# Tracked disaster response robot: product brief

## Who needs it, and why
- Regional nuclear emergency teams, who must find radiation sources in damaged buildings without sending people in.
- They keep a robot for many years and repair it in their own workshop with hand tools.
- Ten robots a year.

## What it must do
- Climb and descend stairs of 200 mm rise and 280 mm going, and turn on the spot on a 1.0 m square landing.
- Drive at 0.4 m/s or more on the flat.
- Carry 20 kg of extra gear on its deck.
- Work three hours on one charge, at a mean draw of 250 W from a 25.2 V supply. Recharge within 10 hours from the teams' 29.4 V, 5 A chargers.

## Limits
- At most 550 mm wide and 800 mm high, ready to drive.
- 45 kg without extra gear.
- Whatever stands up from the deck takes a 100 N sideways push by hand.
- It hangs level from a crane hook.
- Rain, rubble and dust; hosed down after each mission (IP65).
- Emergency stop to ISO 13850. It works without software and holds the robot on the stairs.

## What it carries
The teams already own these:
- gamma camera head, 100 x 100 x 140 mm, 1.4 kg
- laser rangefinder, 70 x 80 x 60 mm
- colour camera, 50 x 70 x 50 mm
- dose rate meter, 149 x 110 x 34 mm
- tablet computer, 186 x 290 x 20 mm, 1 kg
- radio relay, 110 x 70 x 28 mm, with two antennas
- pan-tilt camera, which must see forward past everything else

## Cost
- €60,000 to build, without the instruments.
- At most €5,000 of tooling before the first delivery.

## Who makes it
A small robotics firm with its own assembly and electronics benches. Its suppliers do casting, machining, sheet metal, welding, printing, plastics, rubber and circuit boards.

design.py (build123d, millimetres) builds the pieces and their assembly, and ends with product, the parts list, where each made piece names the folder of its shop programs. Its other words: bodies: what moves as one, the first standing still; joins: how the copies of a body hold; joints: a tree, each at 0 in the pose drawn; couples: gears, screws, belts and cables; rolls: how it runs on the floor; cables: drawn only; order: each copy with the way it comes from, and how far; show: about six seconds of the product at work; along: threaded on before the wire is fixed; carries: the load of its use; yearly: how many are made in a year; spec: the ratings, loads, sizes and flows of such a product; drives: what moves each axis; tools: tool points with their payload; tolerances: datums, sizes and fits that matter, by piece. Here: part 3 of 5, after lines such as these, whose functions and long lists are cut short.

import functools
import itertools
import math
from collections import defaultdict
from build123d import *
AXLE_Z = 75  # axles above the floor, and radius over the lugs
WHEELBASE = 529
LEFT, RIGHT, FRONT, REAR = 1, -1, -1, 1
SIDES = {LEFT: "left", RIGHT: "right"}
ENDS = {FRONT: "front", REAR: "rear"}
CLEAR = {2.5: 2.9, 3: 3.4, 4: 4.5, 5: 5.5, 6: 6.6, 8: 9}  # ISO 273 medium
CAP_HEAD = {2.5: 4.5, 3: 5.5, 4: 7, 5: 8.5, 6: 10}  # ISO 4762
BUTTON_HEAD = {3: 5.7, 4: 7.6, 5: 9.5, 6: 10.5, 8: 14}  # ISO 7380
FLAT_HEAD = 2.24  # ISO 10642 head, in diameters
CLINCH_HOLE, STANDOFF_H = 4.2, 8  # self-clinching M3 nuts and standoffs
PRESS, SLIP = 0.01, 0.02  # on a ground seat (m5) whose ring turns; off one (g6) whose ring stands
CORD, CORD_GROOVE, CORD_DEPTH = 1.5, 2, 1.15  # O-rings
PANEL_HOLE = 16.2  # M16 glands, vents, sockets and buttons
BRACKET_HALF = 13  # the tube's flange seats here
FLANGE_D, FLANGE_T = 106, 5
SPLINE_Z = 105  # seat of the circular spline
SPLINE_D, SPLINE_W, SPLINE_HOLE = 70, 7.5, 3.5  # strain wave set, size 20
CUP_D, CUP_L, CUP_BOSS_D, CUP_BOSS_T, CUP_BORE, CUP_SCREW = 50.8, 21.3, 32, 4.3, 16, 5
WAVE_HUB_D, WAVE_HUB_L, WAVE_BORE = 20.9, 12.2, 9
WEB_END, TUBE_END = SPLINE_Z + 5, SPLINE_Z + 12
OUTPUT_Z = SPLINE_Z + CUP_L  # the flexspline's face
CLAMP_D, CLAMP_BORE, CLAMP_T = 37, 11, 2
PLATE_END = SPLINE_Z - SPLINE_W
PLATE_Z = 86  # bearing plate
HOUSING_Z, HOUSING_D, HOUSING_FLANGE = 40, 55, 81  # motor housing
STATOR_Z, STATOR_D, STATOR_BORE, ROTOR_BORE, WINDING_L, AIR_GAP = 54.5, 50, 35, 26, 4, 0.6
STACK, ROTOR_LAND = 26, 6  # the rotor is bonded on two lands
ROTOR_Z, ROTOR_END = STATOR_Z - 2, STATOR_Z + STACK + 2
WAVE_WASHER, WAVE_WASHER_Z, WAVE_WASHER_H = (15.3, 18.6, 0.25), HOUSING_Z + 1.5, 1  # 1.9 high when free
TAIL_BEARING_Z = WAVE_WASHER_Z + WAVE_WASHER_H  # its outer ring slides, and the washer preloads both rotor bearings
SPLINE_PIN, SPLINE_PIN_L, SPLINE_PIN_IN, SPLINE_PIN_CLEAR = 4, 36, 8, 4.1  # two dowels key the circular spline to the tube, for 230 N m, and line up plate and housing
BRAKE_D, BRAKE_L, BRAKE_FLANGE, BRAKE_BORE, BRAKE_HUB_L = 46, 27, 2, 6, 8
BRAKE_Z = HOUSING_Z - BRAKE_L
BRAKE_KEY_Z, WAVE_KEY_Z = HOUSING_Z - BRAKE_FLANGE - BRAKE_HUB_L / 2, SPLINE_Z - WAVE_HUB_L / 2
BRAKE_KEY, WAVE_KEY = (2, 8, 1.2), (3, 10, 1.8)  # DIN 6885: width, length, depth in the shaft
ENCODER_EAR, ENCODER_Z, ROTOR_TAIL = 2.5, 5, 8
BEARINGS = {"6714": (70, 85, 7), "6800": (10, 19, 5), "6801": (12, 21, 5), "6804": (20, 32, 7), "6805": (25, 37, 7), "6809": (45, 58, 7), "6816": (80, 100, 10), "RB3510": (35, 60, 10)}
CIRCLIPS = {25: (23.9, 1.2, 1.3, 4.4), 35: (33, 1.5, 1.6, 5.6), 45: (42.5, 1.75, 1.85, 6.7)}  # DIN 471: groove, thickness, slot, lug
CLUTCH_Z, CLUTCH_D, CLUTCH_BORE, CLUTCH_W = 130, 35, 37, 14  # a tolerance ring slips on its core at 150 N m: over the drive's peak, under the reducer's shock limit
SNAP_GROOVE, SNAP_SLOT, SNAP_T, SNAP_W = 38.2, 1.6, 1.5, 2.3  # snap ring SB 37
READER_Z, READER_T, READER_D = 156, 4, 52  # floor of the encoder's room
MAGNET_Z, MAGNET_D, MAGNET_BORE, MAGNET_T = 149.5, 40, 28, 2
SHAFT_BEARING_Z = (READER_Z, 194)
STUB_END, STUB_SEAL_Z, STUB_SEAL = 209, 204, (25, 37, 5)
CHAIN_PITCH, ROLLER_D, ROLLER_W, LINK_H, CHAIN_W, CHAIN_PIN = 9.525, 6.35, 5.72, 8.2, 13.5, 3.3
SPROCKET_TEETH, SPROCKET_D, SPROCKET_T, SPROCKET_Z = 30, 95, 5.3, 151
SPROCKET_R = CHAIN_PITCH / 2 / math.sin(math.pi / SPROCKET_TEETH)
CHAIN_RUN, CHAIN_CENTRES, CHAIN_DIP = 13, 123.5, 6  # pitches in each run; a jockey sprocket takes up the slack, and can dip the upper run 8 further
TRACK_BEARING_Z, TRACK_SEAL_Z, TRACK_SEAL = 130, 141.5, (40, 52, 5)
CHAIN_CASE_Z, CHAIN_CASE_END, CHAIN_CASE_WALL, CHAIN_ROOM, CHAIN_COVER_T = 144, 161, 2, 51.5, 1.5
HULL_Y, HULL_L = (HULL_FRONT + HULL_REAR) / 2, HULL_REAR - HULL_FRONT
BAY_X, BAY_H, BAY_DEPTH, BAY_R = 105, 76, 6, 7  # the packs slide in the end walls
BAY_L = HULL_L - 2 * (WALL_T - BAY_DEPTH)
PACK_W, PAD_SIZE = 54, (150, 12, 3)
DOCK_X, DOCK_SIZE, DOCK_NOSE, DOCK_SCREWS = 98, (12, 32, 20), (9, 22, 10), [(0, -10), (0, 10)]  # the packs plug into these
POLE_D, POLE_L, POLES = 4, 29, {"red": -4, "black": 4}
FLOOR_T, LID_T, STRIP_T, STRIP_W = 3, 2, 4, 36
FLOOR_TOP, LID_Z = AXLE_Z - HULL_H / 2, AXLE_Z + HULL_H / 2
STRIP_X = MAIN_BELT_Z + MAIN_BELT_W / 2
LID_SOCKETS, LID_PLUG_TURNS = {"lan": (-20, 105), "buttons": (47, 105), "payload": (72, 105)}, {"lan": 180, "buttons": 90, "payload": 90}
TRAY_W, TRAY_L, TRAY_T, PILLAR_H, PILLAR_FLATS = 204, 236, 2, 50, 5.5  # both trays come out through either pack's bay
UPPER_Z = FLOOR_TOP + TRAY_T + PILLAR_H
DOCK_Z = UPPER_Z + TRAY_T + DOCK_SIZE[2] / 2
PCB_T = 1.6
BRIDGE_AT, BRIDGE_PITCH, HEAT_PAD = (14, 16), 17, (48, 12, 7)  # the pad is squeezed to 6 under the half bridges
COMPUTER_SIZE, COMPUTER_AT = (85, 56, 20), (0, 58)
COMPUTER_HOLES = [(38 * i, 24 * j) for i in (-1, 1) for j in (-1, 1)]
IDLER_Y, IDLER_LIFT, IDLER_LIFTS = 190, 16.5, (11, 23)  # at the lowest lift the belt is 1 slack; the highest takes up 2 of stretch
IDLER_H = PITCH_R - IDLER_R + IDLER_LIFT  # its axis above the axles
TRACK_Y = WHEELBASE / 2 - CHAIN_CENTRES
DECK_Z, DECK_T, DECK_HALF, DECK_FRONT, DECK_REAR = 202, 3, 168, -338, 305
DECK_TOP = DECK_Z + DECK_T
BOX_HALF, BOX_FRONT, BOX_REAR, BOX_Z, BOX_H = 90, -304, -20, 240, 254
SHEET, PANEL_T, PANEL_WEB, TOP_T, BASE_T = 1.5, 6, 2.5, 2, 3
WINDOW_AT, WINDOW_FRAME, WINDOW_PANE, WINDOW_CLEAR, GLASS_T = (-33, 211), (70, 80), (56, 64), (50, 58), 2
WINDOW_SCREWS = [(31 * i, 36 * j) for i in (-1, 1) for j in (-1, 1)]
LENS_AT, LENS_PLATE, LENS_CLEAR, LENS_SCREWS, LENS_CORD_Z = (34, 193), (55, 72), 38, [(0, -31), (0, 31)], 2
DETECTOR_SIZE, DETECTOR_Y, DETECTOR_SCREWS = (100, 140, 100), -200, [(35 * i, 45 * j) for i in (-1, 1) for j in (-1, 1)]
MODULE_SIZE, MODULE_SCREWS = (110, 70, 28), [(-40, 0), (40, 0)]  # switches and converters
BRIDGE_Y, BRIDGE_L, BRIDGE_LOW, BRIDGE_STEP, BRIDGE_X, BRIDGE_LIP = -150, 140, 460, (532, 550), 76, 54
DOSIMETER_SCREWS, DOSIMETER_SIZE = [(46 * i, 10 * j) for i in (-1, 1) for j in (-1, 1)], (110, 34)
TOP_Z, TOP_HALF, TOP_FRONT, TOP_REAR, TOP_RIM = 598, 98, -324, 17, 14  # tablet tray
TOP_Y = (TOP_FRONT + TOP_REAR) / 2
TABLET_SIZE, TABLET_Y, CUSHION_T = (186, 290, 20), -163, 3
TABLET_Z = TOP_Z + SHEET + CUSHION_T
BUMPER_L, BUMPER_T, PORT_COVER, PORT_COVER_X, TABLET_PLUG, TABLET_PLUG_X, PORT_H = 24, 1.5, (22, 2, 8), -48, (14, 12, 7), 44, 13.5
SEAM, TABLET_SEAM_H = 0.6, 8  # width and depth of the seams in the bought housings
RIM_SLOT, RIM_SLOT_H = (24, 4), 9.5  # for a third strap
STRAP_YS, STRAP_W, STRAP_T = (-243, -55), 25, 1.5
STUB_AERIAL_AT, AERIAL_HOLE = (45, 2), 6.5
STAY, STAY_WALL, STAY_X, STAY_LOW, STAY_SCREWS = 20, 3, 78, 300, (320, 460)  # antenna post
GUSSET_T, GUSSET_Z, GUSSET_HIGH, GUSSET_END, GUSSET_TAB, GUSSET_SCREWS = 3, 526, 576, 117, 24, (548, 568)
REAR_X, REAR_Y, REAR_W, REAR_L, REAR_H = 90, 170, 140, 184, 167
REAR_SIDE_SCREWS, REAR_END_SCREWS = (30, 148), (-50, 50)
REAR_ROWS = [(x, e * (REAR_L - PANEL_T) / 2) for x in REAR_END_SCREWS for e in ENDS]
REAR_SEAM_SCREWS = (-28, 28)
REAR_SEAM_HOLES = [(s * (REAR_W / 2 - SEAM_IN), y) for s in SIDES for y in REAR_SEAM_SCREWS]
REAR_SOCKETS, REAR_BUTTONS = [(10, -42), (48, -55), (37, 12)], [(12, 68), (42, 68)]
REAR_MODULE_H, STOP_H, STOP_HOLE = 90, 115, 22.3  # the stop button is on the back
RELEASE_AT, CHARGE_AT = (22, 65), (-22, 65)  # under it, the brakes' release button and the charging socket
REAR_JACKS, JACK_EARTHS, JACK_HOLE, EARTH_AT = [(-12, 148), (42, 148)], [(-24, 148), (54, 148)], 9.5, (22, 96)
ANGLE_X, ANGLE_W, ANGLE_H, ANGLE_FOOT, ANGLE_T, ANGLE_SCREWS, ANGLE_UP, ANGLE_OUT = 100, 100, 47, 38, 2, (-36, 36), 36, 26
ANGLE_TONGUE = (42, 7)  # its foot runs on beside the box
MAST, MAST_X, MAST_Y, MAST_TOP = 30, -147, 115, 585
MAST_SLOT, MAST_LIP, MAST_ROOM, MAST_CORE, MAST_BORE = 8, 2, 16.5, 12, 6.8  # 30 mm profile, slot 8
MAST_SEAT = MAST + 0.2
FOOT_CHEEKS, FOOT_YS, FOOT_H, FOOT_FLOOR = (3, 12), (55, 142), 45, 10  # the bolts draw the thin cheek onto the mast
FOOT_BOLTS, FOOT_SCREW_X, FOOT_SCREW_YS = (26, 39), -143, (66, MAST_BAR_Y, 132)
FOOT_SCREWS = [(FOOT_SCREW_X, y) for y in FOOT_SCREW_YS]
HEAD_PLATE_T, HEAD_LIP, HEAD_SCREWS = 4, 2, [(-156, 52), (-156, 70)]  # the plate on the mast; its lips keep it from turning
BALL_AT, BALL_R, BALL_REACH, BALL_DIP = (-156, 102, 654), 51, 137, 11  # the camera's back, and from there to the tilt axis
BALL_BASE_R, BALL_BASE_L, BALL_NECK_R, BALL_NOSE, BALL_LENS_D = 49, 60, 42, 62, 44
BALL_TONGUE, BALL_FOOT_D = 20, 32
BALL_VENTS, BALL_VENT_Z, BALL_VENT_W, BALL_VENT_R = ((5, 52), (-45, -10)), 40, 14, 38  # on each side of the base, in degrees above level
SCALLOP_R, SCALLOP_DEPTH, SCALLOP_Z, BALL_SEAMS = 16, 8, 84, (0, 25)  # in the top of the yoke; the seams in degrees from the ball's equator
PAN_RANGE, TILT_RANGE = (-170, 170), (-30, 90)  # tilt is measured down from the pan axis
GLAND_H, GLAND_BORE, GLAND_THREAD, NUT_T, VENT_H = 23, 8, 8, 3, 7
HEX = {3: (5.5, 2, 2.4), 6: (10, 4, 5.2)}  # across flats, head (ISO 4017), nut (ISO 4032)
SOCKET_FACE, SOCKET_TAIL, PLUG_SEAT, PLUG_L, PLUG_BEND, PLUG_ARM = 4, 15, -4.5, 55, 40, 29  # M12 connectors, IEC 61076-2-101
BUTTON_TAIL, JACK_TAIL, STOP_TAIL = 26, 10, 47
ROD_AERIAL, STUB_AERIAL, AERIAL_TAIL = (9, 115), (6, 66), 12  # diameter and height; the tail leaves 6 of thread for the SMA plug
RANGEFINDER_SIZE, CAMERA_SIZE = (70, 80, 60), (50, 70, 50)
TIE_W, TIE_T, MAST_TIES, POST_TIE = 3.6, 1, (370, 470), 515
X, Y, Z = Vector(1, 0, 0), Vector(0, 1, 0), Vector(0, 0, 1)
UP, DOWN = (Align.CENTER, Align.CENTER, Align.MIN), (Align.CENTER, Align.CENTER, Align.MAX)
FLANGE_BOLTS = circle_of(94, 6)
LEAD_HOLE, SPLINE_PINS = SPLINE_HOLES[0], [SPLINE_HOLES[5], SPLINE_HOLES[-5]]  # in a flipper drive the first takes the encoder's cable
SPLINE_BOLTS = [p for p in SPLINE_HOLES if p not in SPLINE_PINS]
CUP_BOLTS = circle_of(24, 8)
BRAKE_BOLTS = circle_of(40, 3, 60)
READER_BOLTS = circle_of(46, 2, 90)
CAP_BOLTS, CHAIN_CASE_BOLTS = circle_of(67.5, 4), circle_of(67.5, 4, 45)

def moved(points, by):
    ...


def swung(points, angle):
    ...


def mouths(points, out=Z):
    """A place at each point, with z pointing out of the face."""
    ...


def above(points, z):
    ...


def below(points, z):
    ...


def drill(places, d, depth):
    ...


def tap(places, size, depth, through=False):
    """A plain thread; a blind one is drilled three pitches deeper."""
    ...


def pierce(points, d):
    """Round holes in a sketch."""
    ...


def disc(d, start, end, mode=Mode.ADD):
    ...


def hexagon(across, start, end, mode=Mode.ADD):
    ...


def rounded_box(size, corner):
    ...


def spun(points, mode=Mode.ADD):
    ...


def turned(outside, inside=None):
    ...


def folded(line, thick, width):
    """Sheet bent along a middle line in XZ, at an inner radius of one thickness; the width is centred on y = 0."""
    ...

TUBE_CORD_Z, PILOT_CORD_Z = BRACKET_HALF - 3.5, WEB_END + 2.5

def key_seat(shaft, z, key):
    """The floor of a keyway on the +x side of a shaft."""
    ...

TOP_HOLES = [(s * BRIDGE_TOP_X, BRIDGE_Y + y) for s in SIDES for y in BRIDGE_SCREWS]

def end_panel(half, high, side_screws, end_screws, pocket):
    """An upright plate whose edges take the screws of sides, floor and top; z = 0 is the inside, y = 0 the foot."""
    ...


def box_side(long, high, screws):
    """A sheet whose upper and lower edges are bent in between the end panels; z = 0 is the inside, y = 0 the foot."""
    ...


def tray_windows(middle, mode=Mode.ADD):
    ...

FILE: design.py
def make_tablet_tray():
    half, long, low = TOP_HALF - SHEET / 2, (TOP_REAR - TOP_FRONT - SHEET) / 2, SHEET / 2
    with BuildPart() as tray:
        folded([(-half, TOP_RIM), (-half, low), (half, low), (half, TOP_RIM)], SHEET, 2 * long - 3 * SHEET - 2)
        with BuildPart(mode=Mode.PRIVATE) as ends:
            folded([(-long, TOP_RIM), (-long, low), (long, low), (long, TOP_RIM)], SHEET, 2 * half - 3 * SHEET - 2)
        add(ends.part, rotation=(0, 0, 90))
        with BuildSketch() as windows:
            tray_windows(TOP_Y)
        extrude(windows.sketch, amount=SHEET, mode=Mode.SUBTRACT)
        with BuildSketch(Plane.YZ):
            with Locations((0, RIM_SLOT_H)):
                SlotOverall(*RIM_SLOT)
        extrude(amount=TOP_HALF, both=True, mode=Mode.SUBTRACT)
        drill(above(moved(TOP_HOLES, (0, -TOP_Y)), SHEET), CLEAR[3], SHEET)
        drill(above(moved([STUB_AERIAL_AT], (0, -TOP_Y)), SHEET), AERIAL_HOLE, SHEET)
    return tray.part


def make_cushion():
    with BuildPart() as pad:
        with BuildSketch():
            RectangleRounded(TABLET_SIZE[0] - 16, TABLET_SIZE[1] - 20, 8)
            tray_windows(TABLET_Y, Mode.SUBTRACT)
            pierce(moved(TOP_HOLES, (0, -TABLET_Y)), 9)
        extrude(amount=CUSHION_T)
    return pad.part


def make_antenna_post():  # z is the height above the floor
    with BuildPart() as post:
        with BuildSketch(Plane.XY.offset(STAY_LOW)):
            Rectangle(STAY, STAY)
            Rectangle(STAY - 2 * STAY_WALL, STAY - 2 * STAY_WALL, mode=Mode.SUBTRACT)
        extrude(amount=TOP_Z - STAY_LOW)
        drill(mouths([(0, -STAY / 2, z) for z in STAY_SCREWS], -Y), CLEAR[4], STAY_WALL)
        drill(mouths([(0, STAY / 2, z) for z in STAY_SCREWS], Y), 8.5, STAY_WALL)  # the screws pass through here
        tap(mouths([(STAY / 2, 0, z) for z in GUSSET_SCREWS], X), 3, STAY_WALL, through=True)
    return post.part


def make_antenna_gusset():  # x = 0 lies on the post; y and z as in the robot
    foot = GUSSET_Z + 2 * GUSSET_T + 2
    with BuildPart() as gusset:
        with BuildSketch(Plane.YZ):
            Polygon((BOX_REAR + 2, GUSSET_HIGH), (BOX_REAR + 2, GUSSET_SCREWS[0] - 8), (GUSSET_END - GUSSET_TAB - 10, foot), (GUSSET_END, foot), (GUSSET_END, foot + 4), (BOX_REAR + STAY, GUSSET_HIGH), align=None)
        extrude(amount=GUSSET_T, dir=X)
        with BuildPart(mode=Mode.PRIVATE) as tab:
            folded([(GUSSET_T / 2, foot + 1), (GUSSET_T / 2, GUSSET_Z + GUSSET_T / 2), (-GUSSET_TAB, GUSSET_Z + GUSSET_T / 2)], GUSSET_T, GUSSET_TAB)
        with Locations((0, GUSSET_END - GUSSET_TAB / 2, 0)):
            add(tab.part)
        drill(mouths([(GUSSET_T, BOX_REAR + STAY / 2, z) for z in GUSSET_SCREWS], X), CLEAR[3], GUSSET_T)
        drill(above([(-GUSSET_TAB / 2 - 1, GUSSET_END - GUSSET_TAB / 2)], GUSSET_Z + GUSSET_T), AERIAL_HOLE, GUSSET_T)
    return gusset.part


# ================================================================ rear box and mast
REAR_HALF = REAR_W / 2 - SHEET
REAR_SIDE_HOLES = [(e * (REAR_L - PANEL_T) / 2, h) for e in ENDS for h in REAR_SIDE_SCREWS]
ANGLE_TAPS = [(ANGLE_X - REAR_X + x, ANGLE_UP) for x in ANGLE_SCREWS]


def rear_box_end(low):
    with BuildSketch() as pocket:
        with Locations((0, low)):
            RectangleRounded(2 * REAR_HALF - 24, REAR_H - 11 - low, 6.5, align=(Align.CENTER, Align.MIN))
    end_panel(REAR_HALF, REAR_H, REAR_SIDE_SCREWS, REAR_END_SCREWS, pocket.sketch)


def make_rear_box_front():
    with BuildPart() as panel:
        rear_box_end(ANGLE_H)
        tap(above(ANGLE_TAPS, PANEL_T), 4, PANEL_T, through=True)
        tap(above(JACK_EARTHS, PANEL_T), 3, PANEL_T, through=True)
        drill(above(REAR_JACKS, PANEL_T), JACK_HOLE, PANEL_T)
        drill(above([EARTH_AT], PANEL_T), CLEAR[3], PANEL_T)
    return panel.part


def make_rear_box_back():
    with BuildPart() as panel:
        rear_box_end(12)
        drill(above([(0, STOP_H)], PANEL_T), STOP_HOLE, PANEL_T)
        drill(above([RELEASE_AT, CHARGE_AT], PANEL_T), PANEL_HOLE, PANEL_T)
    return panel.part


def make_rear_box_side():
    with BuildPart() as side:
        box_side(REAR_L, REAR_H, REAR_SEAM_SCREWS)
        x, y = max(REAR_SOCKETS)
        drill(mouths([(y, REAR_H, x - REAR_HALF)], Y), 24, SHEET)  # room for a socket's nut
        drill(above(REAR_SIDE_HOLES + moved(MODULE_SCREWS, (0, REAR_MODULE_H)), SHEET), CLEAR[3], SHEET)
    return side.part


def make_rear_box_lid():
    with BuildPart() as lid:
        with BuildSketch():
            RectangleRounded(REAR_W, REAR_L, 1)
            pierce(REAR_ROWS + REAR_SEAM_HOLES, CLEAR[3])
            pierce(REAR_SOCKETS + REAR_BUTTONS, PANEL_HOLE)
        extrude(amount=TOP_T)
    return lid.part


def make_box_angle():  # x points away from the box, y to the robot's left
    edge, heel = DECK_HALF - ANGLE_X, 3 * ANGLE_T
    with BuildPart() as angle:
        folded([(ANGLE_T / 2, ANGLE_H), (ANGLE_T / 2, ANGLE_T / 2), (ANGLE_FOOT, ANGLE_T / 2)], ANGLE_T, ANGLE_W)
        with BuildSketch():
            Polygon((ANGLE_FOOT, ANGLE_W / 2), (ANGLE_FOOT, edge), (-ANGLE_TONGUE[0], edge), (-ANGLE_TONGUE[0], edge - ANGLE_TONGUE[1]), (heel, edge - ANGLE_TONGUE[1]), (heel, ANGLE_W / 2), align=None)
        extrude(amount=ANGLE_T, dir=Z)
        drill(mouths([(ANGLE_T, y, ANGLE_UP) for y in ANGLE_SCREWS], X), CLEAR[4], ANGLE_T)
        drill(above([(ANGLE_OUT, y) for y in ANGLE_SCREWS], ANGLE_T), CLEAR[3], ANGLE_T)
    return angle.part


@functools.cache
def mast_section():
    lip, core = MAST / 2 - MAST_LIP, MAST_CORE / 2
    half = [(core, MAST_SLOT / 2), (core + (MAST_ROOM - MAST_SLOT) / 2, MAST_ROOM / 2), (lip, MAST_ROOM / 2), (lip, MAST_SLOT / 2), (MAST / 2 + 1, MAST_SLOT / 2)]
    with BuildSketch() as section:
        RectangleRounded(MAST, MAST, 2)
        with PolarLocations(0, 4):
            Polygon(*[(x, -y) for x, y in half], *half[::-1], align=None, mode=Mode.SUBTRACT)
        pierce([(0, 0)], MAST_BORE)
    return section.sketch


def make_mast():  # z is the height above the floor
    section, low = mast_section(), DECK_TOP + FOOT_FLOOR
    with BuildPart() as mast:
        with BuildSketch(Plane.XY.offset(low)):
            add(section)
        extrude(amount=MAST_TOP - low)
        drill(mouths([(-MAST_CORE / 2, 0, DECK_TOP + h) for h in FOOT_BOLTS], -X), CLEAR[5], MAST_CORE)
        tap(above([(0, 0)], MAST_TOP), 8, 16, through=True)
    return mast.part


def make_head_plate():  # z = 0 lies on the mast
    with BuildPart() as plate:
        with BuildSketch(Plane.XY.offset(-HEAD_LIP)):
            with Locations((BALL_AT[0] + 3, MAST_Y + MAST / 2 + 7)):
                RectangleRounded(40, 95, 3, align=(Align.CENTER, Align.MAX))
            pierce([(MAST_X, MAST_Y)], CLEAR[8])
            pierce(HEAD_SCREWS, CLEAR[4])
        extrude(amount=HEAD_LIP + HEAD_PLATE_T)
        with Locations((MAST_X, MAST_Y, 0)):
            Box(2 * MAST, MAST_SEAT, HEAD_LIP, align=DOWN, mode=Mode.SUBTRACT)
    return plate.part


def make_mast_foot():  # its origin lies under the mast
    (thin, thick), (front, rear) = FOOT_CHEEKS, (y - MAST_Y for y in FOOT_YS)
    with BuildPart() as foot:
        with Locations((-MAST / 2 - thin, front, 0)):
            Box(MAST + thin + thick, rear - front, FOOT_H, align=Align.MIN)
        with Locations(((MAST - MAST_SEAT) / 2, (front + rear) / 2, FOOT_FLOOR)):
            Box(MAST_SEAT, rear - front, FOOT_H, align=UP, mode=Mode.SUBTRACT)
        tap(below(moved(FOOT_SCREWS, (-MAST_X, -MAST_Y)), 0), 5, FOOT_FLOOR, through=True)
        drill(mouths([(-MAST / 2 - thin, 0, h) for h in FOOT_BOLTS], -X), CLEAR[5], thin)
        tap(mouths([(MAST / 2 + thick, 0, h) for h in FOOT_BOLTS], X), 5, thick, through=True)
    return foot.part


# ================================================================ bought: fasteners, bearings and seals
def make_screw(head, size, length):
    r, point = size / 2, 0.12 * size
    top = {"Cap": size, "Button": 0.55 * size, "Flat": 0}[head]
    key = {2.5: 2, 3: 2.5, 4: 3, 5: 4, 6: 5}[size] if head == "Cap" else {3: 2, 4: 2.5, 5: 3, 6: 4, 8: 5}[size]
    shank = [(0, top), (0, -length), (r - point, -length), (r, point - length)]
    with BuildPart() as screw:
        with BuildSketch(Plane.XZ):
            with BuildLine():
                if head == "Cap":
                    Polyline(*shank, (r, 0), (CAP_HEAD[size] / 2, 0), (CAP_HEAD[size] / 2, 0.9 * top), (CAP_HEAD[size] / 2 - 0.1 * top, top), close=True)
                elif head == "Flat":
                    Polyline(*shank, (r, r - FLAT_HEAD * r), (FLAT_HEAD * r, 0), close=True)
                else:
                    rim, crown = (BUTTON_HEAD[size] / 2, 0.15 * top), (0.62 * key, top)
                    Polyline(crown, *shank, (r, 0), (rim[0], 0), rim)
                    RadiusArc(rim, crown, -size)
            make_face()
        revolve(axis=Axis.Z)
        hexagon(key, top - 0.4 * size, top, Mode.SUBTRACT)
    return screw.part


def chamfered_hexagon(across, high):
    with BuildPart(mode=Mode.PRIVATE) as blank:
        disc(1.16 * across, 0, high)
        chamfer(blank.edges().filter_by(GeomType.CIRCLE), 0.07 * across)
    add(blank.part)
    hexagon(across, 0, high, Mode.INTERSECT)


def make_hex_bolt(size, length):
    r, point = size / 2, 0.12 * size
    with BuildPart() as bolt:
        chamfered_hexagon(*HEX[size][:2])
        spun([(0, 0), (0, -length), (r - point, -length), (r, point - length), (r, 0)])
    return bolt.part


def make_nut(size):
    with BuildPart() as nut:
        chamfered_hexagon(HEX[size][0], HEX[size][2])
        disc(size, 0, HEX[size][2], Mode.SUBTRACT)
    return nut.part


def make_wave_washer():  # at its working height
    *sizes, thick = WAVE_WASHER
    wave, turns = (WAVE_WASHER_H - thick) / 2, [math.radians(a) for a in range(0, 360, 10)]
    edges = [Edge.make_spline([(d / 2 * math.cos(a), d / 2 * math.sin(a), wave + wave * math.cos(3 * a)) for a in turns], periodic=True) for d in sizes]
    with BuildPart() as washer:
        extrude(Face.make_surface_from_curves(*edges), amount=thick, dir=Z)
    return washer.part


def make_tolerance_ring():  # its waves are squeezed between core and bell; they are drawn smooth
    with BuildPart() as ring:
        disc(CLUTCH_BORE, 0, CLUTCH_W)
        disc(CLUTCH_D, 0, CLUTCH_W, Mode.SUBTRACT)
        Box(1.5, CLUTCH_BORE, CLUTCH_W, align=(Align.CENTER, Align.MIN, Align.MIN), mode=Mode.SUBTRACT)
    return ring.part


def make_snap_ring():
    with BuildPart() as ring:
        disc(SNAP_GROOVE, 0, SNAP_T)
        disc(SNAP_GROOVE - 2 * SNAP_W, 0, SNAP_T, Mode.SUBTRACT)
        Box(5, SNAP_GROOVE, SNAP_T, align=(Align.CENTER, Align.MIN, Align.MIN), mode=Mode.SUBTRACT)
    return ring.part


def make_ring(bore, outside, width):
    with BuildPart() as ring:
        disc(outside, 0, width)
        disc(bore, 0, width, Mode.SUBTRACT)
    return ring.part


def make_inner_ring(code):
    bore, outside, width = BEARINGS[code]
    return make_ring(bore, bore + 0.32 * (outside - bore), width)


def make_outer_ring(code):  # balls, cage and seals are drawn as part of it
    bore, outside, width = BEARINGS[code]
    gap, land, sunk = (bore + 0.33 * (outside - bore)) / 2, (bore + 0.7 * (outside - bore)) / 2, 0.3
    with BuildPart() as ring:
        spun([(gap, sunk), (land, sunk), (land, 0), (outside / 2, 0), (outside / 2, width), (land, width), (land, width - sunk), (gap, width - sunk)])
    return ring.part

def make_circlip(shaft):
    groove, thick, _, lug = CIRCLIPS[shaft]
    with BuildPart() as clip:
        with BuildSketch():
            with Locations((0, 0.14 * lug)):
                Circle(groove / 2 + 0.55 * lug)
            Rectangle(3 * lug, groove, align=(Align.CENTER, Align.MAX))
            Circle(groove / 2 + lug, mode=Mode.INTERSECT)
            Circle(groove / 2, mode=Mode.SUBTRACT)
            Rectangle(lug, groove, align=(Align.CENTER, Align.MAX), mode=Mode.SUBTRACT)
            pierce([(way * lug, -(groove + lug) / 2 + 1) for way in (-1, 1)], 2)
        extrude(amount=thick)
    return clip.part


def make_shaft_seal(shaft, outside, width):  # its closed back is at the top
    r, out = shaft / 2, outside / 2
    with BuildPart() as seal:
        spun([(out, 0), (out, width), (r + 0.5, width), (r + 0.5, 2.5), (r, 2), (r, 1.2), (r + 1, 0.5), (r + 2.2, 0.5), (r + 2.2, width - 1.5), (out - 1.5, width - 1.5), (out - 1.5, 0)])
    return seal.part


def make_o_ring(middle):  # stretched into its groove, where it is squeezed 23%
    with BuildPart() as ring:
        Torus(middle / 2, CORD / 2)
    return ring.part


def make_key(key):
    with BuildPart() as bar:
        with BuildSketch():
            SlotOverall(key[1], key[0])
        extrude(amount=key[0])
    return bar.part


def make_dowel(d, length):
    with BuildPart() as pin:
        disc(d, 0, length)
        chamfer(pin.edges().filter_by(GeomType.CIRCLE), d / 10)
    return pin.part


def make_clinch_nut():
    with BuildPart() as nut:
        spun([(1.5, -0.9), (CLINCH_HOLE / 2, -0.9), (CLINCH_HOLE / 2, 0), (3.15, 0), (3.15, 1.5), (1.5, 1.5)])
    return nut.part


PILLAR_ENDS = below([(0, 0)], 0) + above([(0, 0)], PILLAR_H)


def make_pillar():
    with BuildPart() as pillar:
        disc(1.18 * PILLAR_FLATS, 0, PILLAR_H)
        chamfer(pillar.edges().filter_by(GeomType.CIRCLE), 0.08 * PILLAR_FLATS)
        with BuildSketch():
            RegularPolygon(PILLAR_FLATS / 2, 6, major_radius=False, rotation=30)
        extrude(amount=PILLAR_H, mode=Mode.INTERSECT)
        drill(PILLAR_ENDS, 3, 8)
    return pillar.part


def make_eye_bolt():  # DIN 580 M8
    with BuildPart() as bolt:
        spun([(0, -13), (3.3, -13), (4, -12.3), (4, 0), (10, 0), (10, 2.7), (2.5, 6), (0, 6)])
        with Locations(Location((0, 0, 18), (90, 0, 0))):
            Torus(14, 4)
    return bolt.part


def make_lock_nut(thread, across):
    with BuildPart() as nut:
        hexagon(across, -NUT_T, 0)
        disc(thread, -NUT_T, 0, Mode.SUBTRACT)
    return nut.part


# ================================================================ bought: drive parts
def make_circular_spline():  # the fine teeth are drawn smooth
    with BuildPart() as spline:
        turned(((SPLINE_D - SLIP, PLATE_END), SPLINE_Z), ((CUP_D + 0.1, PLATE_END), SPLINE_Z))
        drill(above(SPLINE_BOLTS, SPLINE_Z), SPLINE_HOLE, SPLINE_W)
        drill(above(SPLINE_PINS, SPLINE_Z), SPLINE_PIN, SPLINE_W)
    return spline.part


def make_flexspline():
    r, wall, boss, floor = CUP_D / 2 - 0.2, 0.6, CUP_BOSS_D / 2, OUTPUT_Z - 0.3
    with BuildPart() as cup:
        spun([(CUP_BORE / 2, OUTPUT_Z), (boss, OUTPUT_Z), (boss, floor), (r - 2.4, floor), (r - 0.3, floor - 2.1), (r - 0.3, SPLINE_Z + wall), (r, SPLINE_Z), (r, PLATE_END), (r - 0.9, PLATE_END),
              (r - 0.9, floor - 2.4), (r - 2.7, floor - wall), (boss, floor - wall), (boss, OUTPUT_Z - CUP_BOSS_T), (CUP_BORE / 2, OUTPUT_Z - CUP_BOSS_T)])
        drill(above(CUP_BOLTS, OUTPUT_Z), CLEAR[CUP_SCREW], CUP_BOSS_T)
    return cup.part


def keyway(bore, key, start, end):
    with Locations((0, 0, start)):
        Box(bore / 2 - key[2] + key[0] + 0.2, key[0], end - start, align=(Align.MIN, Align.CENTER, Align.MIN), mode=Mode.SUBTRACT)
    disc(bore, start, end, Mode.SUBTRACT)


def make_wave_generator():
    r, face = 0.475 * CUP_D, PLATE_END + 0.3
    with BuildPart() as plug:
        spun([(0, SPLINE_Z - WAVE_HUB_L), (WAVE_HUB_D / 2, SPLINE_Z - WAVE_HUB_L), (WAVE_HUB_D / 2, face), (r - 5, face), (r - 5, face + 1), (r - 2, face + 1), (r - 2, face), (r, face), (r, SPLINE_Z), (0, SPLINE_Z)])
        keyway(WAVE_BORE, WAVE_KEY, SPLINE_Z - WAVE_HUB_L, SPLINE_Z)
    return plug.part


def make_stator():  # with its windings and, at the inner end, its Hall board
    rim = STATOR_D / 2 - 1.6
    with BuildPart() as stator:
        disc(STATOR_D, STATOR_Z, STATOR_Z + STACK)
        disc(2 * rim, STATOR_Z - WINDING_L - 1.5, STATOR_Z + STACK + WINDING_L)
        disc(STATOR_BORE, HOUSING_Z, PLATE_Z, Mode.SUBTRACT)
        with BuildSketch(Plane.XY.offset(STATOR_Z)):
            with PolarLocations(STATOR_BORE / 2, 18):
                Rectangle(3, 1.5)
        extrude(amount=STACK, mode=Mode.SUBTRACT)
    return stator.part


def make_rotor():
    return make_ring(ROTOR_BORE, STATOR_BORE - 2 * AIR_GAP, ROTOR_END - ROTOR_Z)


def make_brake_body():
    face = HOUSING_Z - BRAKE_FLANGE
    with BuildPart() as body:
        disc(BRAKE_D, BRAKE_Z, HOUSING_Z)
        disc(12, BRAKE_Z, HOUSING_Z, Mode.SUBTRACT)
        disc(34, face - 4.2, face, Mode.SUBTRACT)
        drill(above(BRAKE_BOLTS, HOUSING_Z), 3.2, BRAKE_L)
    return body.part


def make_brake_rotor():
    face = HOUSING_Z - BRAKE_FLANGE - 0.1
    with BuildPart() as rotor:
        disc(10.5, face - BRAKE_HUB_L, face)
        disc(33, face - 4, face)
        keyway(BRAKE_BORE, BRAKE_KEY, face - BRAKE_HUB_L, face)
    return rotor.part


def make_motor_encoder():
    with BuildPart() as cap:
        disc(BRAKE_D, BRAKE_Z - ENCODER_EAR, BRAKE_Z)
        disc(26, ENCODER_Z, BRAKE_Z)
        disc(14, ENCODER_Z + 1.5, BRAKE_Z, Mode.SUBTRACT)
        drill(above(BRAKE_BOLTS, BRAKE_Z), 3.2, ENCODER_EAR)
    return cap.part


def make_encoder_magnet():
    with BuildPart() as hub:
        disc(10, ROTOR_TAIL - 1, ROTOR_TAIL + 4)
        disc(BRAKE_BORE, ROTOR_TAIL, ROTOR_TAIL + 4, Mode.SUBTRACT)
    return hub.part


def make_ring_reader():
    with BuildPart() as reader:
        disc(READER_D, READER_Z - READER_T, READER_Z)
        disc(32, READER_Z - READER_T, READER_Z, Mode.SUBTRACT)
        drill(above(READER_BOLTS, READER_Z), CLEAR[2.5], READER_T)
    return reader.part


def make_chain():  # its middle plane is z = 0
    half, ramp = SPROCKET_TEETH // 2, CHAIN_RUN // 2
    turn = [Vector(SPROCKET_R, 0).rotate(Axis.Z, 90 - 180 * k / half) for k in range(half)]
    pins = [Vector(k * CHAIN_CENTRES / CHAIN_RUN, SPROCKET_R) for k in range(CHAIN_RUN)] + [p + X * CHAIN_CENTRES for p in turn]
    pins += [X * CHAIN_CENTRES - p for p in pins]
    pins[:CHAIN_RUN] = [p - Y * (CHAIN_DIP * min(k, CHAIN_RUN - k) / ramp) for k, p in enumerate(pins[:CHAIN_RUN])]  # under the jockey
    links = [Location((p + q) / 2, (0, 0, math.degrees(math.atan2(q.Y - p.Y, q.X - p.X)))) for p, q in zip(pins, pins[1:] + pins[:1])]
    with BuildPart() as chain:
        with Locations(*pins):
            Cylinder(ROLLER_D / 2, ROLLER_W)
        for first, z, thick in ((0, ROLLER_W / 2, 1.4), (1, ROLLER_W / 2 + 1.4, 1.1)):
            with BuildSketch(Plane.XY.offset(z), Plane.XY.offset(-z - thick)):
                with Locations(*links[first::2]):
                    SlotCenterToCenter(CHAIN_PITCH, LINK_H - 0.2 * first)
            extrude(amount=thick)
        with Locations(*pins):
            Cylinder(CHAIN_PIN / 2, CHAIN_W)
    return chain.part


# ================================================================ bought: electrics and payload
def make_pack():  # +x is its outer face
    with BuildPart() as pack:
        Box(PACK_W, BAY_L - 0.6, BAY_H - 0.6)
        fillet(pack.edges(), BAY_R)
        with Locations((-PACK_W / 2, 0, DOCK_Z - AXLE_Z)):  # its half of the connector
            Box(2 * DOCK_NOSE[0], DOCK_NOSE[1] + 1, DOCK_NOSE[2] + 1, mode=Mode.SUBTRACT)
        drill(mouths([(-PACK_W / 2, y, DOCK_Z - AXLE_Z) for y in POLES.values()], -X), POLE_D, 18)
        with Locations(*[(PACK_W / 2, e * 90, 0) for e in ENDS]):  # finger grips
            Box(24, 24, 44, mode=Mode.SUBTRACT)
    return pack.part


def make_dock():  # its nose points along +x
    with BuildPart() as dock:
        Box(*DOCK_SIZE, align=UP)
        with Locations(((DOCK_SIZE[0] + DOCK_NOSE[0]) / 2, 0, DOCK_SIZE[2] / 2)):
            Box(*DOCK_NOSE)
        chamfer(dock.edges().group_by(Axis.X)[-1], 1.5)
        drill(below(DOCK_SCREWS, 0), 3, 8)
        drill(mouths([(-DOCK_SIZE[0] / 2, y, DOCK_SIZE[2] / 2) for y in POLES.values()], -X), POLE_D, POLE_L)
    return dock.part


def make_dock_contact():
    with BuildPart() as pin:
        turned(((POLE_D, 0), POLE_L))
    return pin.part


def make_computer():
    with BuildPart() as computer:
        rounded_box((*COMPUTER_SIZE[:2], PCB_T), 3)
        rounded_box((COMPUTER_SIZE[0] - 17, COMPUTER_SIZE[1], COMPUTER_SIZE[2]), 2)
        drill(above(COMPUTER_HOLES, PCB_T), 3.2, PCB_T)
    return computer.part


def make_module():
    with BuildPart() as module:
        rounded_box(MODULE_SIZE, 3)
        drill(below(MODULE_SCREWS, 0), 3, 8)
    return module.part


def make_heat_pad():
    with BuildPart() as pad:
        Box(*HEAT_PAD, align=UP)
    return pad.part


def make_gland(bore=GLAND_BORE, lanes=(0,)):
    with BuildPart() as gland:
        disc(16, -GLAND_THREAD, GLAND_H - 7)
        hexagon(19, 0, 5)
        hexagon(19, 8, GLAND_H - 7)
        with Locations((0, 0, GLAND_H - 7)):
            Cone(9.2, 6, 7, align=UP)
        drill(above([(0, y) for y in lanes], GLAND_H), bore, GLAND_H + GLAND_THREAD)
    return gland.part


def make_vent():  # its membrane lies under the cap
    with BuildPart() as vent:
        disc(16, -GLAND_THREAD, VENT_H)
        hexagon(19, 0, 4)
        disc(10, -GLAND_THREAD, 4, Mode.SUBTRACT)
    return vent.part


def make_socket():
    with BuildPart() as socket:
        disc(20, 0, SOCKET_FACE)
        disc(16, -SOCKET_TAIL, 0)
        disc(12, PLUG_SEAT - 0.5, SOCKET_FACE, Mode.SUBTRACT)
    return socket.part


def make_plug(angled):  # z = 0 is the panel; an angled one points along +x
    with BuildPart() as plug:
        disc(12, PLUG_SEAT, SOCKET_FACE)
        disc(20, SOCKET_FACE, SOCKET_FACE + 8)
        disc(19 if angled else 18, SOCKET_FACE, PLUG_SEAT + PLUG_L - (1 if angled else 10))
        if angled:
            with Locations(Plane(origin=(0, 0, PLUG_BEND), z_dir=X)):
                Cone(8, 5.5, PLUG_ARM, align=UP)
        else:
            with Locations((0, 0, PLUG_SEAT + PLUG_L)):
                Cone(8, 5.5, 10, align=DOWN)
    return plug.part


def make_socket_cap():
    with BuildPart() as cap:
        turned(((12, PLUG_SEAT), (20, SOCKET_FACE), SOCKET_FACE + 8))
    return cap.part


def make_push_button():
    with BuildPart() as button:
        turned(((14, -BUTTON_TAIL), (16, -15), (18, 0), (12, 2), 2.4))
    return button.part


def make_jack():  # BNC, IEC 61169-8
    with BuildPart() as jack:
        disc(JACK_HOLE - 0.1, -JACK_TAIL, 0)
        disc(12.7, 0, 2)
        disc(9.6, 2, 12)
        disc(8.2, 6, 12, Mode.SUBTRACT)
    return jack.part


def make_stop_button():
    with BuildPart() as stop:
        disc(21, -STOP_TAIL, -13)
        spun([(0, -13), (11, -13), (11, 0), (14.7, 0), (14.7, 11), (9, 11), (9, 20), (20, 24), (20, 34), (15, 39), (0, 39)])
    return stop.part


def make_aerial(size):
    d, high = size
    with BuildPart() as aerial:
        disc(6.35, -AERIAL_TAIL, 0)
        spun([(0, 0), (d / 2 + 1.5, 0), (d / 2 + 1.5, 14), (d / 2, 18), (d / 2 - 1, high - 1.5), (d / 2 - 2, high), (0, high)])
    return aerial.part


def make_detector():  # its coded mask looks along -y
    with BuildPart() as detector:
        rounded_box(DETECTOR_SIZE, 4)
        with Locations(Plane(origin=(0, -DETECTOR_SIZE[1] / 2, DETECTOR_SIZE[2] / 2), z_dir=-Y)):
            Cone(40, 24, DETECTOR_Y - DETECTOR_SIZE[1] / 2 - BOX_FRONT - PANEL_T - 1, align=UP)
        drill(below(DETECTOR_SCREWS, 0), 4, 9)
    return detector.part


def make_rangefinder():  # its face is z = 0
    with BuildPart() as housing:
        Box(*RANGEFINDER_SIZE, align=DOWN)
        drill(above([(0, -15), (0, 15)], 0), 24, 3)
        drill(above(WINDOW_SCREWS, 0), 3, 8)
    return housing.part


def make_box_camera():  # its sealed barrel comes through the panel
    r, root, rim = LENS_CLEAR / 2 - 0.1, LENS_CLEAR / 2 - CORD_DEPTH, PANEL_T + GLASS_T + 1
    with BuildPart() as camera:
        with BuildSketch(Plane.XZ):
            with BuildLine():
                Polyline((0, rim - 1), (0, 0), (r, 0), (r, LENS_CORD_Z), (root, LENS_CORD_Z), (root, LENS_CORD_Z + CORD_GROOVE), (r, LENS_CORD_Z + CORD_GROOVE), (r, rim), (r - 3, rim), (r - 6, rim - 4))
                RadiusArc((r - 6, rim - 4), (0, rim - 1), -29.3)
            make_face()
        revolve(axis=Axis.Z)
        Box(*CAMERA_SIZE, align=DOWN)
        drill(above(LENS_SCREWS, 0), 3, 8)
    return camera.part


def make_dosimeter():
    half = BRIDGE_X - SHEET
    with BuildPart() as meter:
        Box(2 * half, *DOSIMETER_SIZE)
        for s in SIDES:
            drill(mouths([(s * half, y, h) for y, h in DOSIMETER_SCREWS], X * s), 3, 8)
    return meter.part


def make_tablet():
    wide, long, high = TABLET_SIZE
    with BuildPart() as tablet:
        rounded_box(TABLET_SIZE, 12)
        fillet(tablet.edges().group_by(Axis.Z)[-1], 4)
        with BuildSketch(Plane.XY.offset(high)):  # screen
            RectangleRounded(wide - 44, long - 60, 2)
        extrude(amount=-1, mode=Mode.SUBTRACT)
        with BuildSketch(Plane.XY.offset(TABLET_SEAM_H)):
            Rectangle(wide, long)
            RectangleRounded(wide - 2 * SEAM, long - 2 * SEAM, 12 - SEAM, mode=Mode.SUBTRACT)
        extrude(amount=SEAM, mode=Mode.SUBTRACT)
        with BuildPart():  # corner bumpers
            rounded_box((wide + 2 * BUMPER_T, long + 2 * BUMPER_T, high + BUMPER_T), 12 + BUMPER_T)
            fillet(edges().group_by(Axis.Z)[-1], 4 + BUMPER_T)
            with GridLocations(wide, long, 2, 2):
                bumpers = Box(2 * BUMPER_L, 2 * BUMPER_L, 2 * high, align=UP, mode=Mode.PRIVATE)
            add(bumpers, mode=Mode.INTERSECT)
        for size, x in ((PORT_COVER, PORT_COVER_X), (TABLET_PLUG, TABLET_PLUG_X)):
            with Locations((x, SEAM - long / 2, PORT_H)):
                Box(*size, align=(Align.CENTER, Align.MAX, Align.CENTER))
    return tablet.part


def make_cable_tie(bar, reach):  # round a square bar and a cable that lies so far along +x
    half = bar / 2
    with BuildPart() as tie:
        with BuildSketch() as band:
            inside = Polygon((-half, -half), (half, -half), (reach + 3.2, -2), (reach + 3.2, 2), (half, half), (-half, half), align=None)
            offset(amount=TIE_T)
            add(inside, mode=Mode.SUBTRACT)
        extrude(band.sketch, amount=TIE_W / 2, both=True)
        with Locations((0, half, 0)):  # its ratchet
            Box(6, 4.5, 6, align=(Align.CENTER, Align.MIN, Align.CENTER))
    return tie.part


def make_strap():  # round tray and tablet; y is the height above the floor
    top = TABLET_Z + TABLET_SIZE[2] - 0.3  # it is drawn tight
    side = [(TOP_HALF, TOP_Z), (TOP_HALF, TOP_Z + TOP_RIM), (TABLET_SIZE[0] / 2 - 1, top)]
    with BuildPart() as strap:
        with BuildSketch() as section:
            inside = Polygon(*side, *[(-x, z) for x, z in side[::-1]], align=None)
            offset(amount=STRAP_T)
            add(inside, mode=Mode.SUBTRACT)
        extrude(section.sketch, amount=STRAP_W / 2, both=True)
    return strap.part


BALL_FOOT = [(0, MAST_TOP + HEAD_PLATE_T - BALL_AT[2], BALL_AT[1] - y) for _, y in HEAD_SCREWS]


def make_camera_base():  # z runs forward from its back, y is up
    with BuildPart() as base:
        with BuildSketch(Plane.XZ):
            with BuildLine():
                Polyline((BALL_BASE_R - 3, BALL_BASE_L), (0, BALL_BASE_L), (0, 0), (24, 0))
                ThreePointArc((24, 0), (BALL_BASE_R - 1, 36), (BALL_BASE_R - 3, BALL_BASE_L))
            make_face()
        revolve(axis=Axis.Z)
        with BuildSketch(Plane.XY.offset(BALL_VENT_Z)):
            for low, high in BALL_VENTS:
                Polygon((0, 0), *[swung([(2 * BALL_BASE_R, 0)], angle)[0] for angle in (low, high)], align=None)
            mirror(about=Plane.YZ)
            pierce([(0, 0)], 2 * BALL_VENT_R)
        extrude(amount=BALL_VENT_W, mode=Mode.SUBTRACT)
        with Locations(Plane(origin=(Vector(BALL_FOOT[0]) + BALL_FOOT[1]) / 2, z_dir=Y)):
            Cylinder(BALL_FOOT_D / 2, 30, align=UP)
        disc(40, BALL_BASE_L, BALL_BASE_L + 8)
        drill(mouths(BALL_FOOT, -Y), 4, 10)
    return base.part


def make_camera_yoke():
    start, gap = BALL_BASE_L + 0.5, 0.5
    with BuildPart() as yoke:
        disc(2 * BALL_NECK_R, start, BALL_REACH)
        disc(40.1, start, start + 8, Mode.SUBTRACT)
        with Locations((0, BALL_NECK_R - SCALLOP_DEPTH + SCALLOP_R, SCALLOP_Z)):
            Sphere(SCALLOP_R, mode=Mode.SUBTRACT)
            Cylinder(SCALLOP_R, BALL_REACH - SCALLOP_Z, align=UP, mode=Mode.SUBTRACT)
        with Locations((0, 0, BALL_REACH)):
            Sphere(BALL_R + gap, mode=Mode.SUBTRACT)
            with Locations(Rot(TILT_RANGE[1], 0, 0) * Pos(0, 0, 20)):  # room for the ball's nose
                Cone(48, 25, 44, align=UP, mode=Mode.SUBTRACT)
            Box(BALL_TONGUE, 16, BALL_R + 2, align=DOWN)
            Cylinder(8, BALL_TONGUE + 16, rotation=(0, 90, 0))
    return yoke.part


def make_camera_ball():  # it looks along z
    shoulder, nose = (BALL_R * math.cos(math.radians(25)), BALL_R * math.sin(math.radians(25))), (BALL_LENS_D / 2 + 2, BALL_NOSE)
    with BuildPart() as ball:
        with BuildSketch(Plane.XZ):
            with BuildLine():
                Polyline(shoulder, nose, (BALL_LENS_D / 2, BALL_NOSE), (BALL_LENS_D / 2, BALL_NOSE - 4), (0, BALL_NOSE - 4), (0, -BALL_R))
                ThreePointArc((0, -BALL_R), (BALL_R, 0), shoulder)
            make_face()
        revolve(axis=Axis.Z)
        for r, z in [swung([(BALL_R, 0)], angle)[0] for angle in BALL_SEAMS]:
            spun([(r - SEAM, z - SEAM), (r + SEAM, z - SEAM), (r + SEAM, z), (r - SEAM, z)], Mode.SUBTRACT)
        with BuildSketch(Plane.YZ):  # the yoke's tongue swings in this slot
            Polygon((0, 11), (-60, -18), (-60, -60), (60, -60), (60, -18), rotation=-sum(TILT_RANGE) / 2, align=None)
        extrude(amount=BALL_TONGUE / 2 + 0.3, both=True, mode=Mode.SUBTRACT)
        Cylinder(8.05, BALL_TONGUE + 17, rotation=(0, 90, 0), mode=Mode.SUBTRACT)
    return ball.part


def make_camera_lens():
    r = BALL_LENS_D / 2
    with BuildPart() as lens:
        with BuildSketch(Plane.XZ):
            with BuildLine():
                Polyline((0, BALL_NOSE + 2), (0, BALL_NOSE - 4), (r, BALL_NOSE - 4), (r, BALL_NOSE), (r - 8, BALL_NOSE), (r - 9, BALL_NOSE - 1))
                RadiusArc((r - 9, BALL_NOSE - 1), (0, BALL_NOSE + 2), -29.7)
            make_face()
        revolve(axis=Axis.Z)
    return lens.part


# ================================================================ where each copy sits, and the order of assembly
PLACES, BODIES, JOINS, ORDER, SCREWS = defaultdict(list), defaultdict(list, chassis=[]), [], [], {}


def xyz(vector):
    return [round(v, 3) + 0 for v in Vector(vector)]


def upright(origin, out):
    """A plate that stands on edge: its z points out, and its y is up."""
    return Plane(origin=origin, x_dir=Z.cross(out), z_dir=out).location


def axle(side, end, y):
    """A drive's frame: z runs outward along the axle, and x away from the hull."""
    return Plane(origin=(0, y, AXLE_Z), x_dir=Y * end, z_dir=X * side).location


def level(side, start, thick):
    """The place in a rear drive's frame of a flat piece whose y must point up."""
    return Pos(0, 0, start) if side == LEFT else Pos(0, 0, start + thick) * Rot(180, 0, 0)


def placed(piece, shape):
    return [at * shape for at in PLACES[piece]]


class Bench:
    """Steps of assembly, with places and ways given in one frame. A named bench builds a group aside."""

    def __init__(self, name=None, frame=Pos(), body="chassis", steps=None):
        self.name, self.frame, self.body, self.steps = name, frame, body, steps if steps is not None else [] if name else ORDER

    def at(self, place, body=None):
        return Bench(self.name, self.frame * place, body or self.body, self.steps)

    def aside(self, name, body=None):
        return Bench(name, self.frame, body or self.body)

    def way(self, vector):
        return xyz((self.frame * Pos(vector)).position - self.frame.position)

    def copy(self, piece, place=Pos(), body=None, **joins):
        PLACES[piece].append(self.frame * place)
        name = f"{piece}-{len(PLACES[piece])}"
        BODIES[body or self.body].append(name)
        JOINS.extend([name, other, how] for how, other in joins.items())
        return name

    def step(self, copies, way, travel):
        self.steps.append({"put": copies, "in_place": way} if isinstance(way, str) else {"put": copies, "from": self.way(way), "travel": travel})

    def put(self, piece, way=Z, travel=60, at=Pos(), body=None, **joins):
        name = self.copy(piece, at, body, **joins)
        self.step([name], way, travel)
        return name

    def insert(self, piece, places, travel, way=Z, **joins):
        """Like pieces, each of which goes in along its own axis."""
        sets = defaultdict(list)
        for place in places:
            sets[tuple(xyz((place * Pos(way)).position - place.position))].append(self.copy(piece, place, **joins))
        for out, copies in sets.items():
            self.step(copies, out, travel)
        return [name for copies in sets.values() for name in copies]

    def screw(self, head, size, length, places, **joins):
        piece = f"{head} screw M{size}x{length}"
        SCREWS[piece] = {"Cap": "ISO4762", "Button": "ISO7380", "Flat": "ISO10642"}[head] + f" M{size}x{length}"
        self.insert(piece, places, length + 1, **joins)

    def bearing(self, code, z, way, travel, inner, outer, pressed_on=None, pressed_in=None):
        rings = [self.copy(f"Bearing {code} {ring} ring", Pos(0, 0, z), body) for ring, body in (("inner", inner), ("outer", outer))]
        JOINS.extend([ring, seat, "press"] for ring, seat in zip(rings, (pressed_on, pressed_in)) if seat)
        self.step(rings, way, travel)
        return rings

    def mount(self, piece, place, wall, nut, travel=60):
        """A fitting that goes through a wall, with its nut behind."""
        name = self.at(place).put(piece, Z, travel)
        self.at(place).put(nut, -Z, travel // 2, Pos(0, 0, -wall))
        return name

    def jack(self, size, length, place, grip):
        """An adjusting screw, with its lock nut so far under the head."""
        group = self.at(place).aside(f"jack {size}-{len(PLACES[f'Nut M{size}']) + 1}")
        bolt = group.put(f"Hexagon screw M{size}x{length}")
        group.put(f"Nut M{size}", -Z, length, Pos(0, 0, -grip))
        self.at(place).fit(group, Z, length)
        return bolt

    def fit(self, group, way, travel):
        ORDER.append({"group": group.name, "steps": group.steps})
        self.step(["@" + group.name], way, travel)


def join(piece, seat, how):
    JOINS.append([piece, seat, how])


def seal(pieces, seats):
    """A bead of flange sealant that doesn't set, in each of these screwed seams."""
    for piece, seat in itertools.product(pieces, seats):
        join(piece, seat, "glue")


def flipper_output(bench, name, turn):
    group, turning = bench.aside(f"{name} output"), name
    stub = group.put("Stub")
    inner, _ = group.bearing("6805", SHAFT_BEARING_Z[0], -Z, 45, turning, "chassis", pressed_in=stub)
    group.put("Ring encoder reader", -Z)
    group.screw("Cap", 2.5, 8, below(READER_BOLTS, READER_Z - READER_T))
    spindle = group.at(turn).aside(f"{name} shaft", turning)
    shaft = spindle.put("Flipper shaft")
    ring = spindle.put("Tolerance ring", -Z, 20, Pos(0, 0, CLUTCH_Z), press=shaft)
    spindle.put("Clutch core", -Z, 25, press=ring)
    spindle.put("Snap ring", -Z, 10, Pos(0, 0, CLUTCH_Z - SNAP_SLOT), snap=shaft)
    spindle.put("Ring encoder magnet", Z, 100, Pos(0, 0, MAGNET_Z), glue=shaft)
    group.fit(spindle, -Z, 120)
    join(inner, shaft, "press")
    group.bearing("6805", SHAFT_BEARING_Z[1], Z, 40, turning, "chassis", shaft, stub)
    group.put("Circlip 25", Z, 40, Pos(0, 0, SHAFT_BEARING_Z[1] + 7), turning, snap=shaft)
    group.put("Flipper seal", Z, 40, Pos(0, 0, STUB_SEAL_Z), press=stub)
    return group, stub, turning, SPLINE_BOLTS[1:]


def track_output(bench, name, turn):
    group, turning = bench.aside(f"{name} output"), f"{name} shaft"
    nose = group.put("Track nose")
    spindle, cover = group.at(turn).aside(turning, turning), group.aside(f"{name} cap")
    shaft = spindle.put("Track shaft")
    spindle.bearing("RB3510", TRACK_BEARING_Z, -Z, 20, turning, "chassis", shaft)
    spindle.put("Circlip 35", -Z, 20, Pos(0, 0, TRACK_BEARING_Z - CIRCLIPS[35][1]), snap=shaft)
    group.fit(spindle, Z, 30)
    cap = cover.put("Nose cap")
    cover.put("Track seal", Z, 10, Pos(0, 0, TRACK_SEAL_Z), press=cap)
    group.fit(cover, Z, 25)
    group.screw("Flat", 3, 12, above(CAP_BOLTS, CHAIN_CASE_Z))
    seal([cap], [nose])
    UNITS[name]["cap"] = cap
    return group, nose, turning, SPLINE_BOLTS


UNITS = defaultdict(dict)  # the copies of each drive that its couples and ratings name


def build_drive(robot, name, kind, output, turn=Pos()):
    """A cartridge is built on the bench, and bolted to its bracket."""
    drive, fast = robot.aside(f"{name} drive"), f"{name} rotor"
    group, nose, turning, bolts = output(robot, name, turn)
    slow, clamp = group.at(turn, turning), OUTPUT_Z - CUP_BOSS_T - CLAMP_T
    cup = slow.put(f"{kind} flexspline", -Z, 40)
    slow.put("Clamp ring", -Z, 40, Pos(0, 0, clamp))
    slow.screw("Cap", CUP_SCREW, 12, below(CUP_BOLTS, clamp))
    group.put("Output O-ring", -Z, 20, Pos(0, 0, PILOT_CORD_Z + CORD_GROOVE / 2))
    group.insert("Spline dowel", above(SPLINE_PINS, WEB_END + SPLINE_PIN_IN - SPLINE_PIN_L), 15, -Z, press=nose)
    tube = drive.put("Axle tube")
    drive.fit(group, Z, 40)
    drive.put(f"{kind} circular spline", -Z, 110)

    spindle = drive.aside(f"{name} rotor set", fast)
    shaft = spindle.put("Rotor shaft")
    rotor = spindle.put(f"{kind} rotor", Z, 60, Pos(0, 0, ROTOR_Z), glue=shaft)
    spindle.bearing("6800", TAIL_BEARING_Z, -Z, 45, fast, "chassis", shaft)
    _, head = spindle.bearing("6801", PLATE_Z, Z, 25, fast, "chassis", shaft)
    spindle.put("Brake key", X, 10, key_seat(BRAKE_BORE, BRAKE_KEY_Z, BRAKE_KEY).location, press=shaft)
    spindle.put("Wave generator key", X, 10, key_seat(WAVE_BORE, WAVE_KEY_Z, WAVE_KEY).location, press=shaft)
    plate = spindle.put("Bearing plate", Z, 30, body="chassis")
    join(head, plate, "glue")
    wave = spindle.put(f"{kind} wave generator", Z, 20)
    spindle.put("End washer", Z, 10, Pos(0, 0, SPLINE_Z))
    spindle.screw("Cap", 3, 8, above([(0, 0)], SPLINE_Z + 1))
    drive.fit(spindle, -Z, 110)

    motor = drive.aside(f"{name} stator set")
    housing = motor.put("Motor housing")
    motor.put("Wave washer", Z, 50, Pos(0, 0, WAVE_WASHER_Z))
    stator = motor.put(f"{kind} stator", Z, 45, glue=housing)
    drive.fit(motor, -Z, 90)
    drive.screw("Cap", 3, 35, below(bolts, HOUSING_FLANGE))
    if LEAD_HOLE not in bolts:
        drive.put("Lead sleeve", -Z, 35, Pos(*LEAD_HOLE, HOUSING_FLANGE - 1), glue=plate)
    drive.step([drive.copy("Brake"), drive.copy("Brake disc", body=fast)], -Z, 40)
    drive.put("Encoder magnet", -Z, 10, body=fast, glue=shaft)
    drive.put("Motor encoder", -Z, 15)
    drive.screw("Cap", 3, 35, below(BRAKE_BOLTS, BRAKE_Z - ENCODER_EAR))
    drive.put("Tube O-ring", -Z, 15, Pos(0, 0, TUBE_CORD_Z + CORD_GROOVE / 2))
    robot.fit(drive, Z, 30)
    robot.screw("Cap", 5, 14, above(FLANGE_BOLTS, BRACKET_HALF + FLANGE_T))
    UNITS[name].update(tube=tube, nose=nose, motor=[stator, rotor], reducer=[wave, cup])


HULL = Pos(0, HULL_Y, 0)
AXLES = {(s, e): axle(s, e, e * WHEELBASE / 2) for s in SIDES for e in ENDS}
TRACK_AXLES = {s: axle(s, REAR, TRACK_Y) for s in SIDES}
IDLERS = {s: Pos(s * STRIP_X, IDLER_Y, AXLE_Z + IDLER_H) for s in SIDES}
CORNERS = {(s, e): f"{SIDES[s]} {ENDS[e]}" for s, e in AXLES}
DRIVER_Z, POWER_Z = FLOOR_TOP + STANDOFF_H, UPPER_Z + STANDOFF_H
LID_CONNECTORS = {"lan": ("Socket", "Angled plug"), "buttons": ("Loop socket", "Loop plug"), "payload": ("Power socket", "Power plug")}
LID_PLUGS = {name: HULL * Pos(*at, LID_Z + LID_T) * Rot(0, 0, LID_PLUG_TURNS[name]) for name, at in LID_SOCKETS.items()}
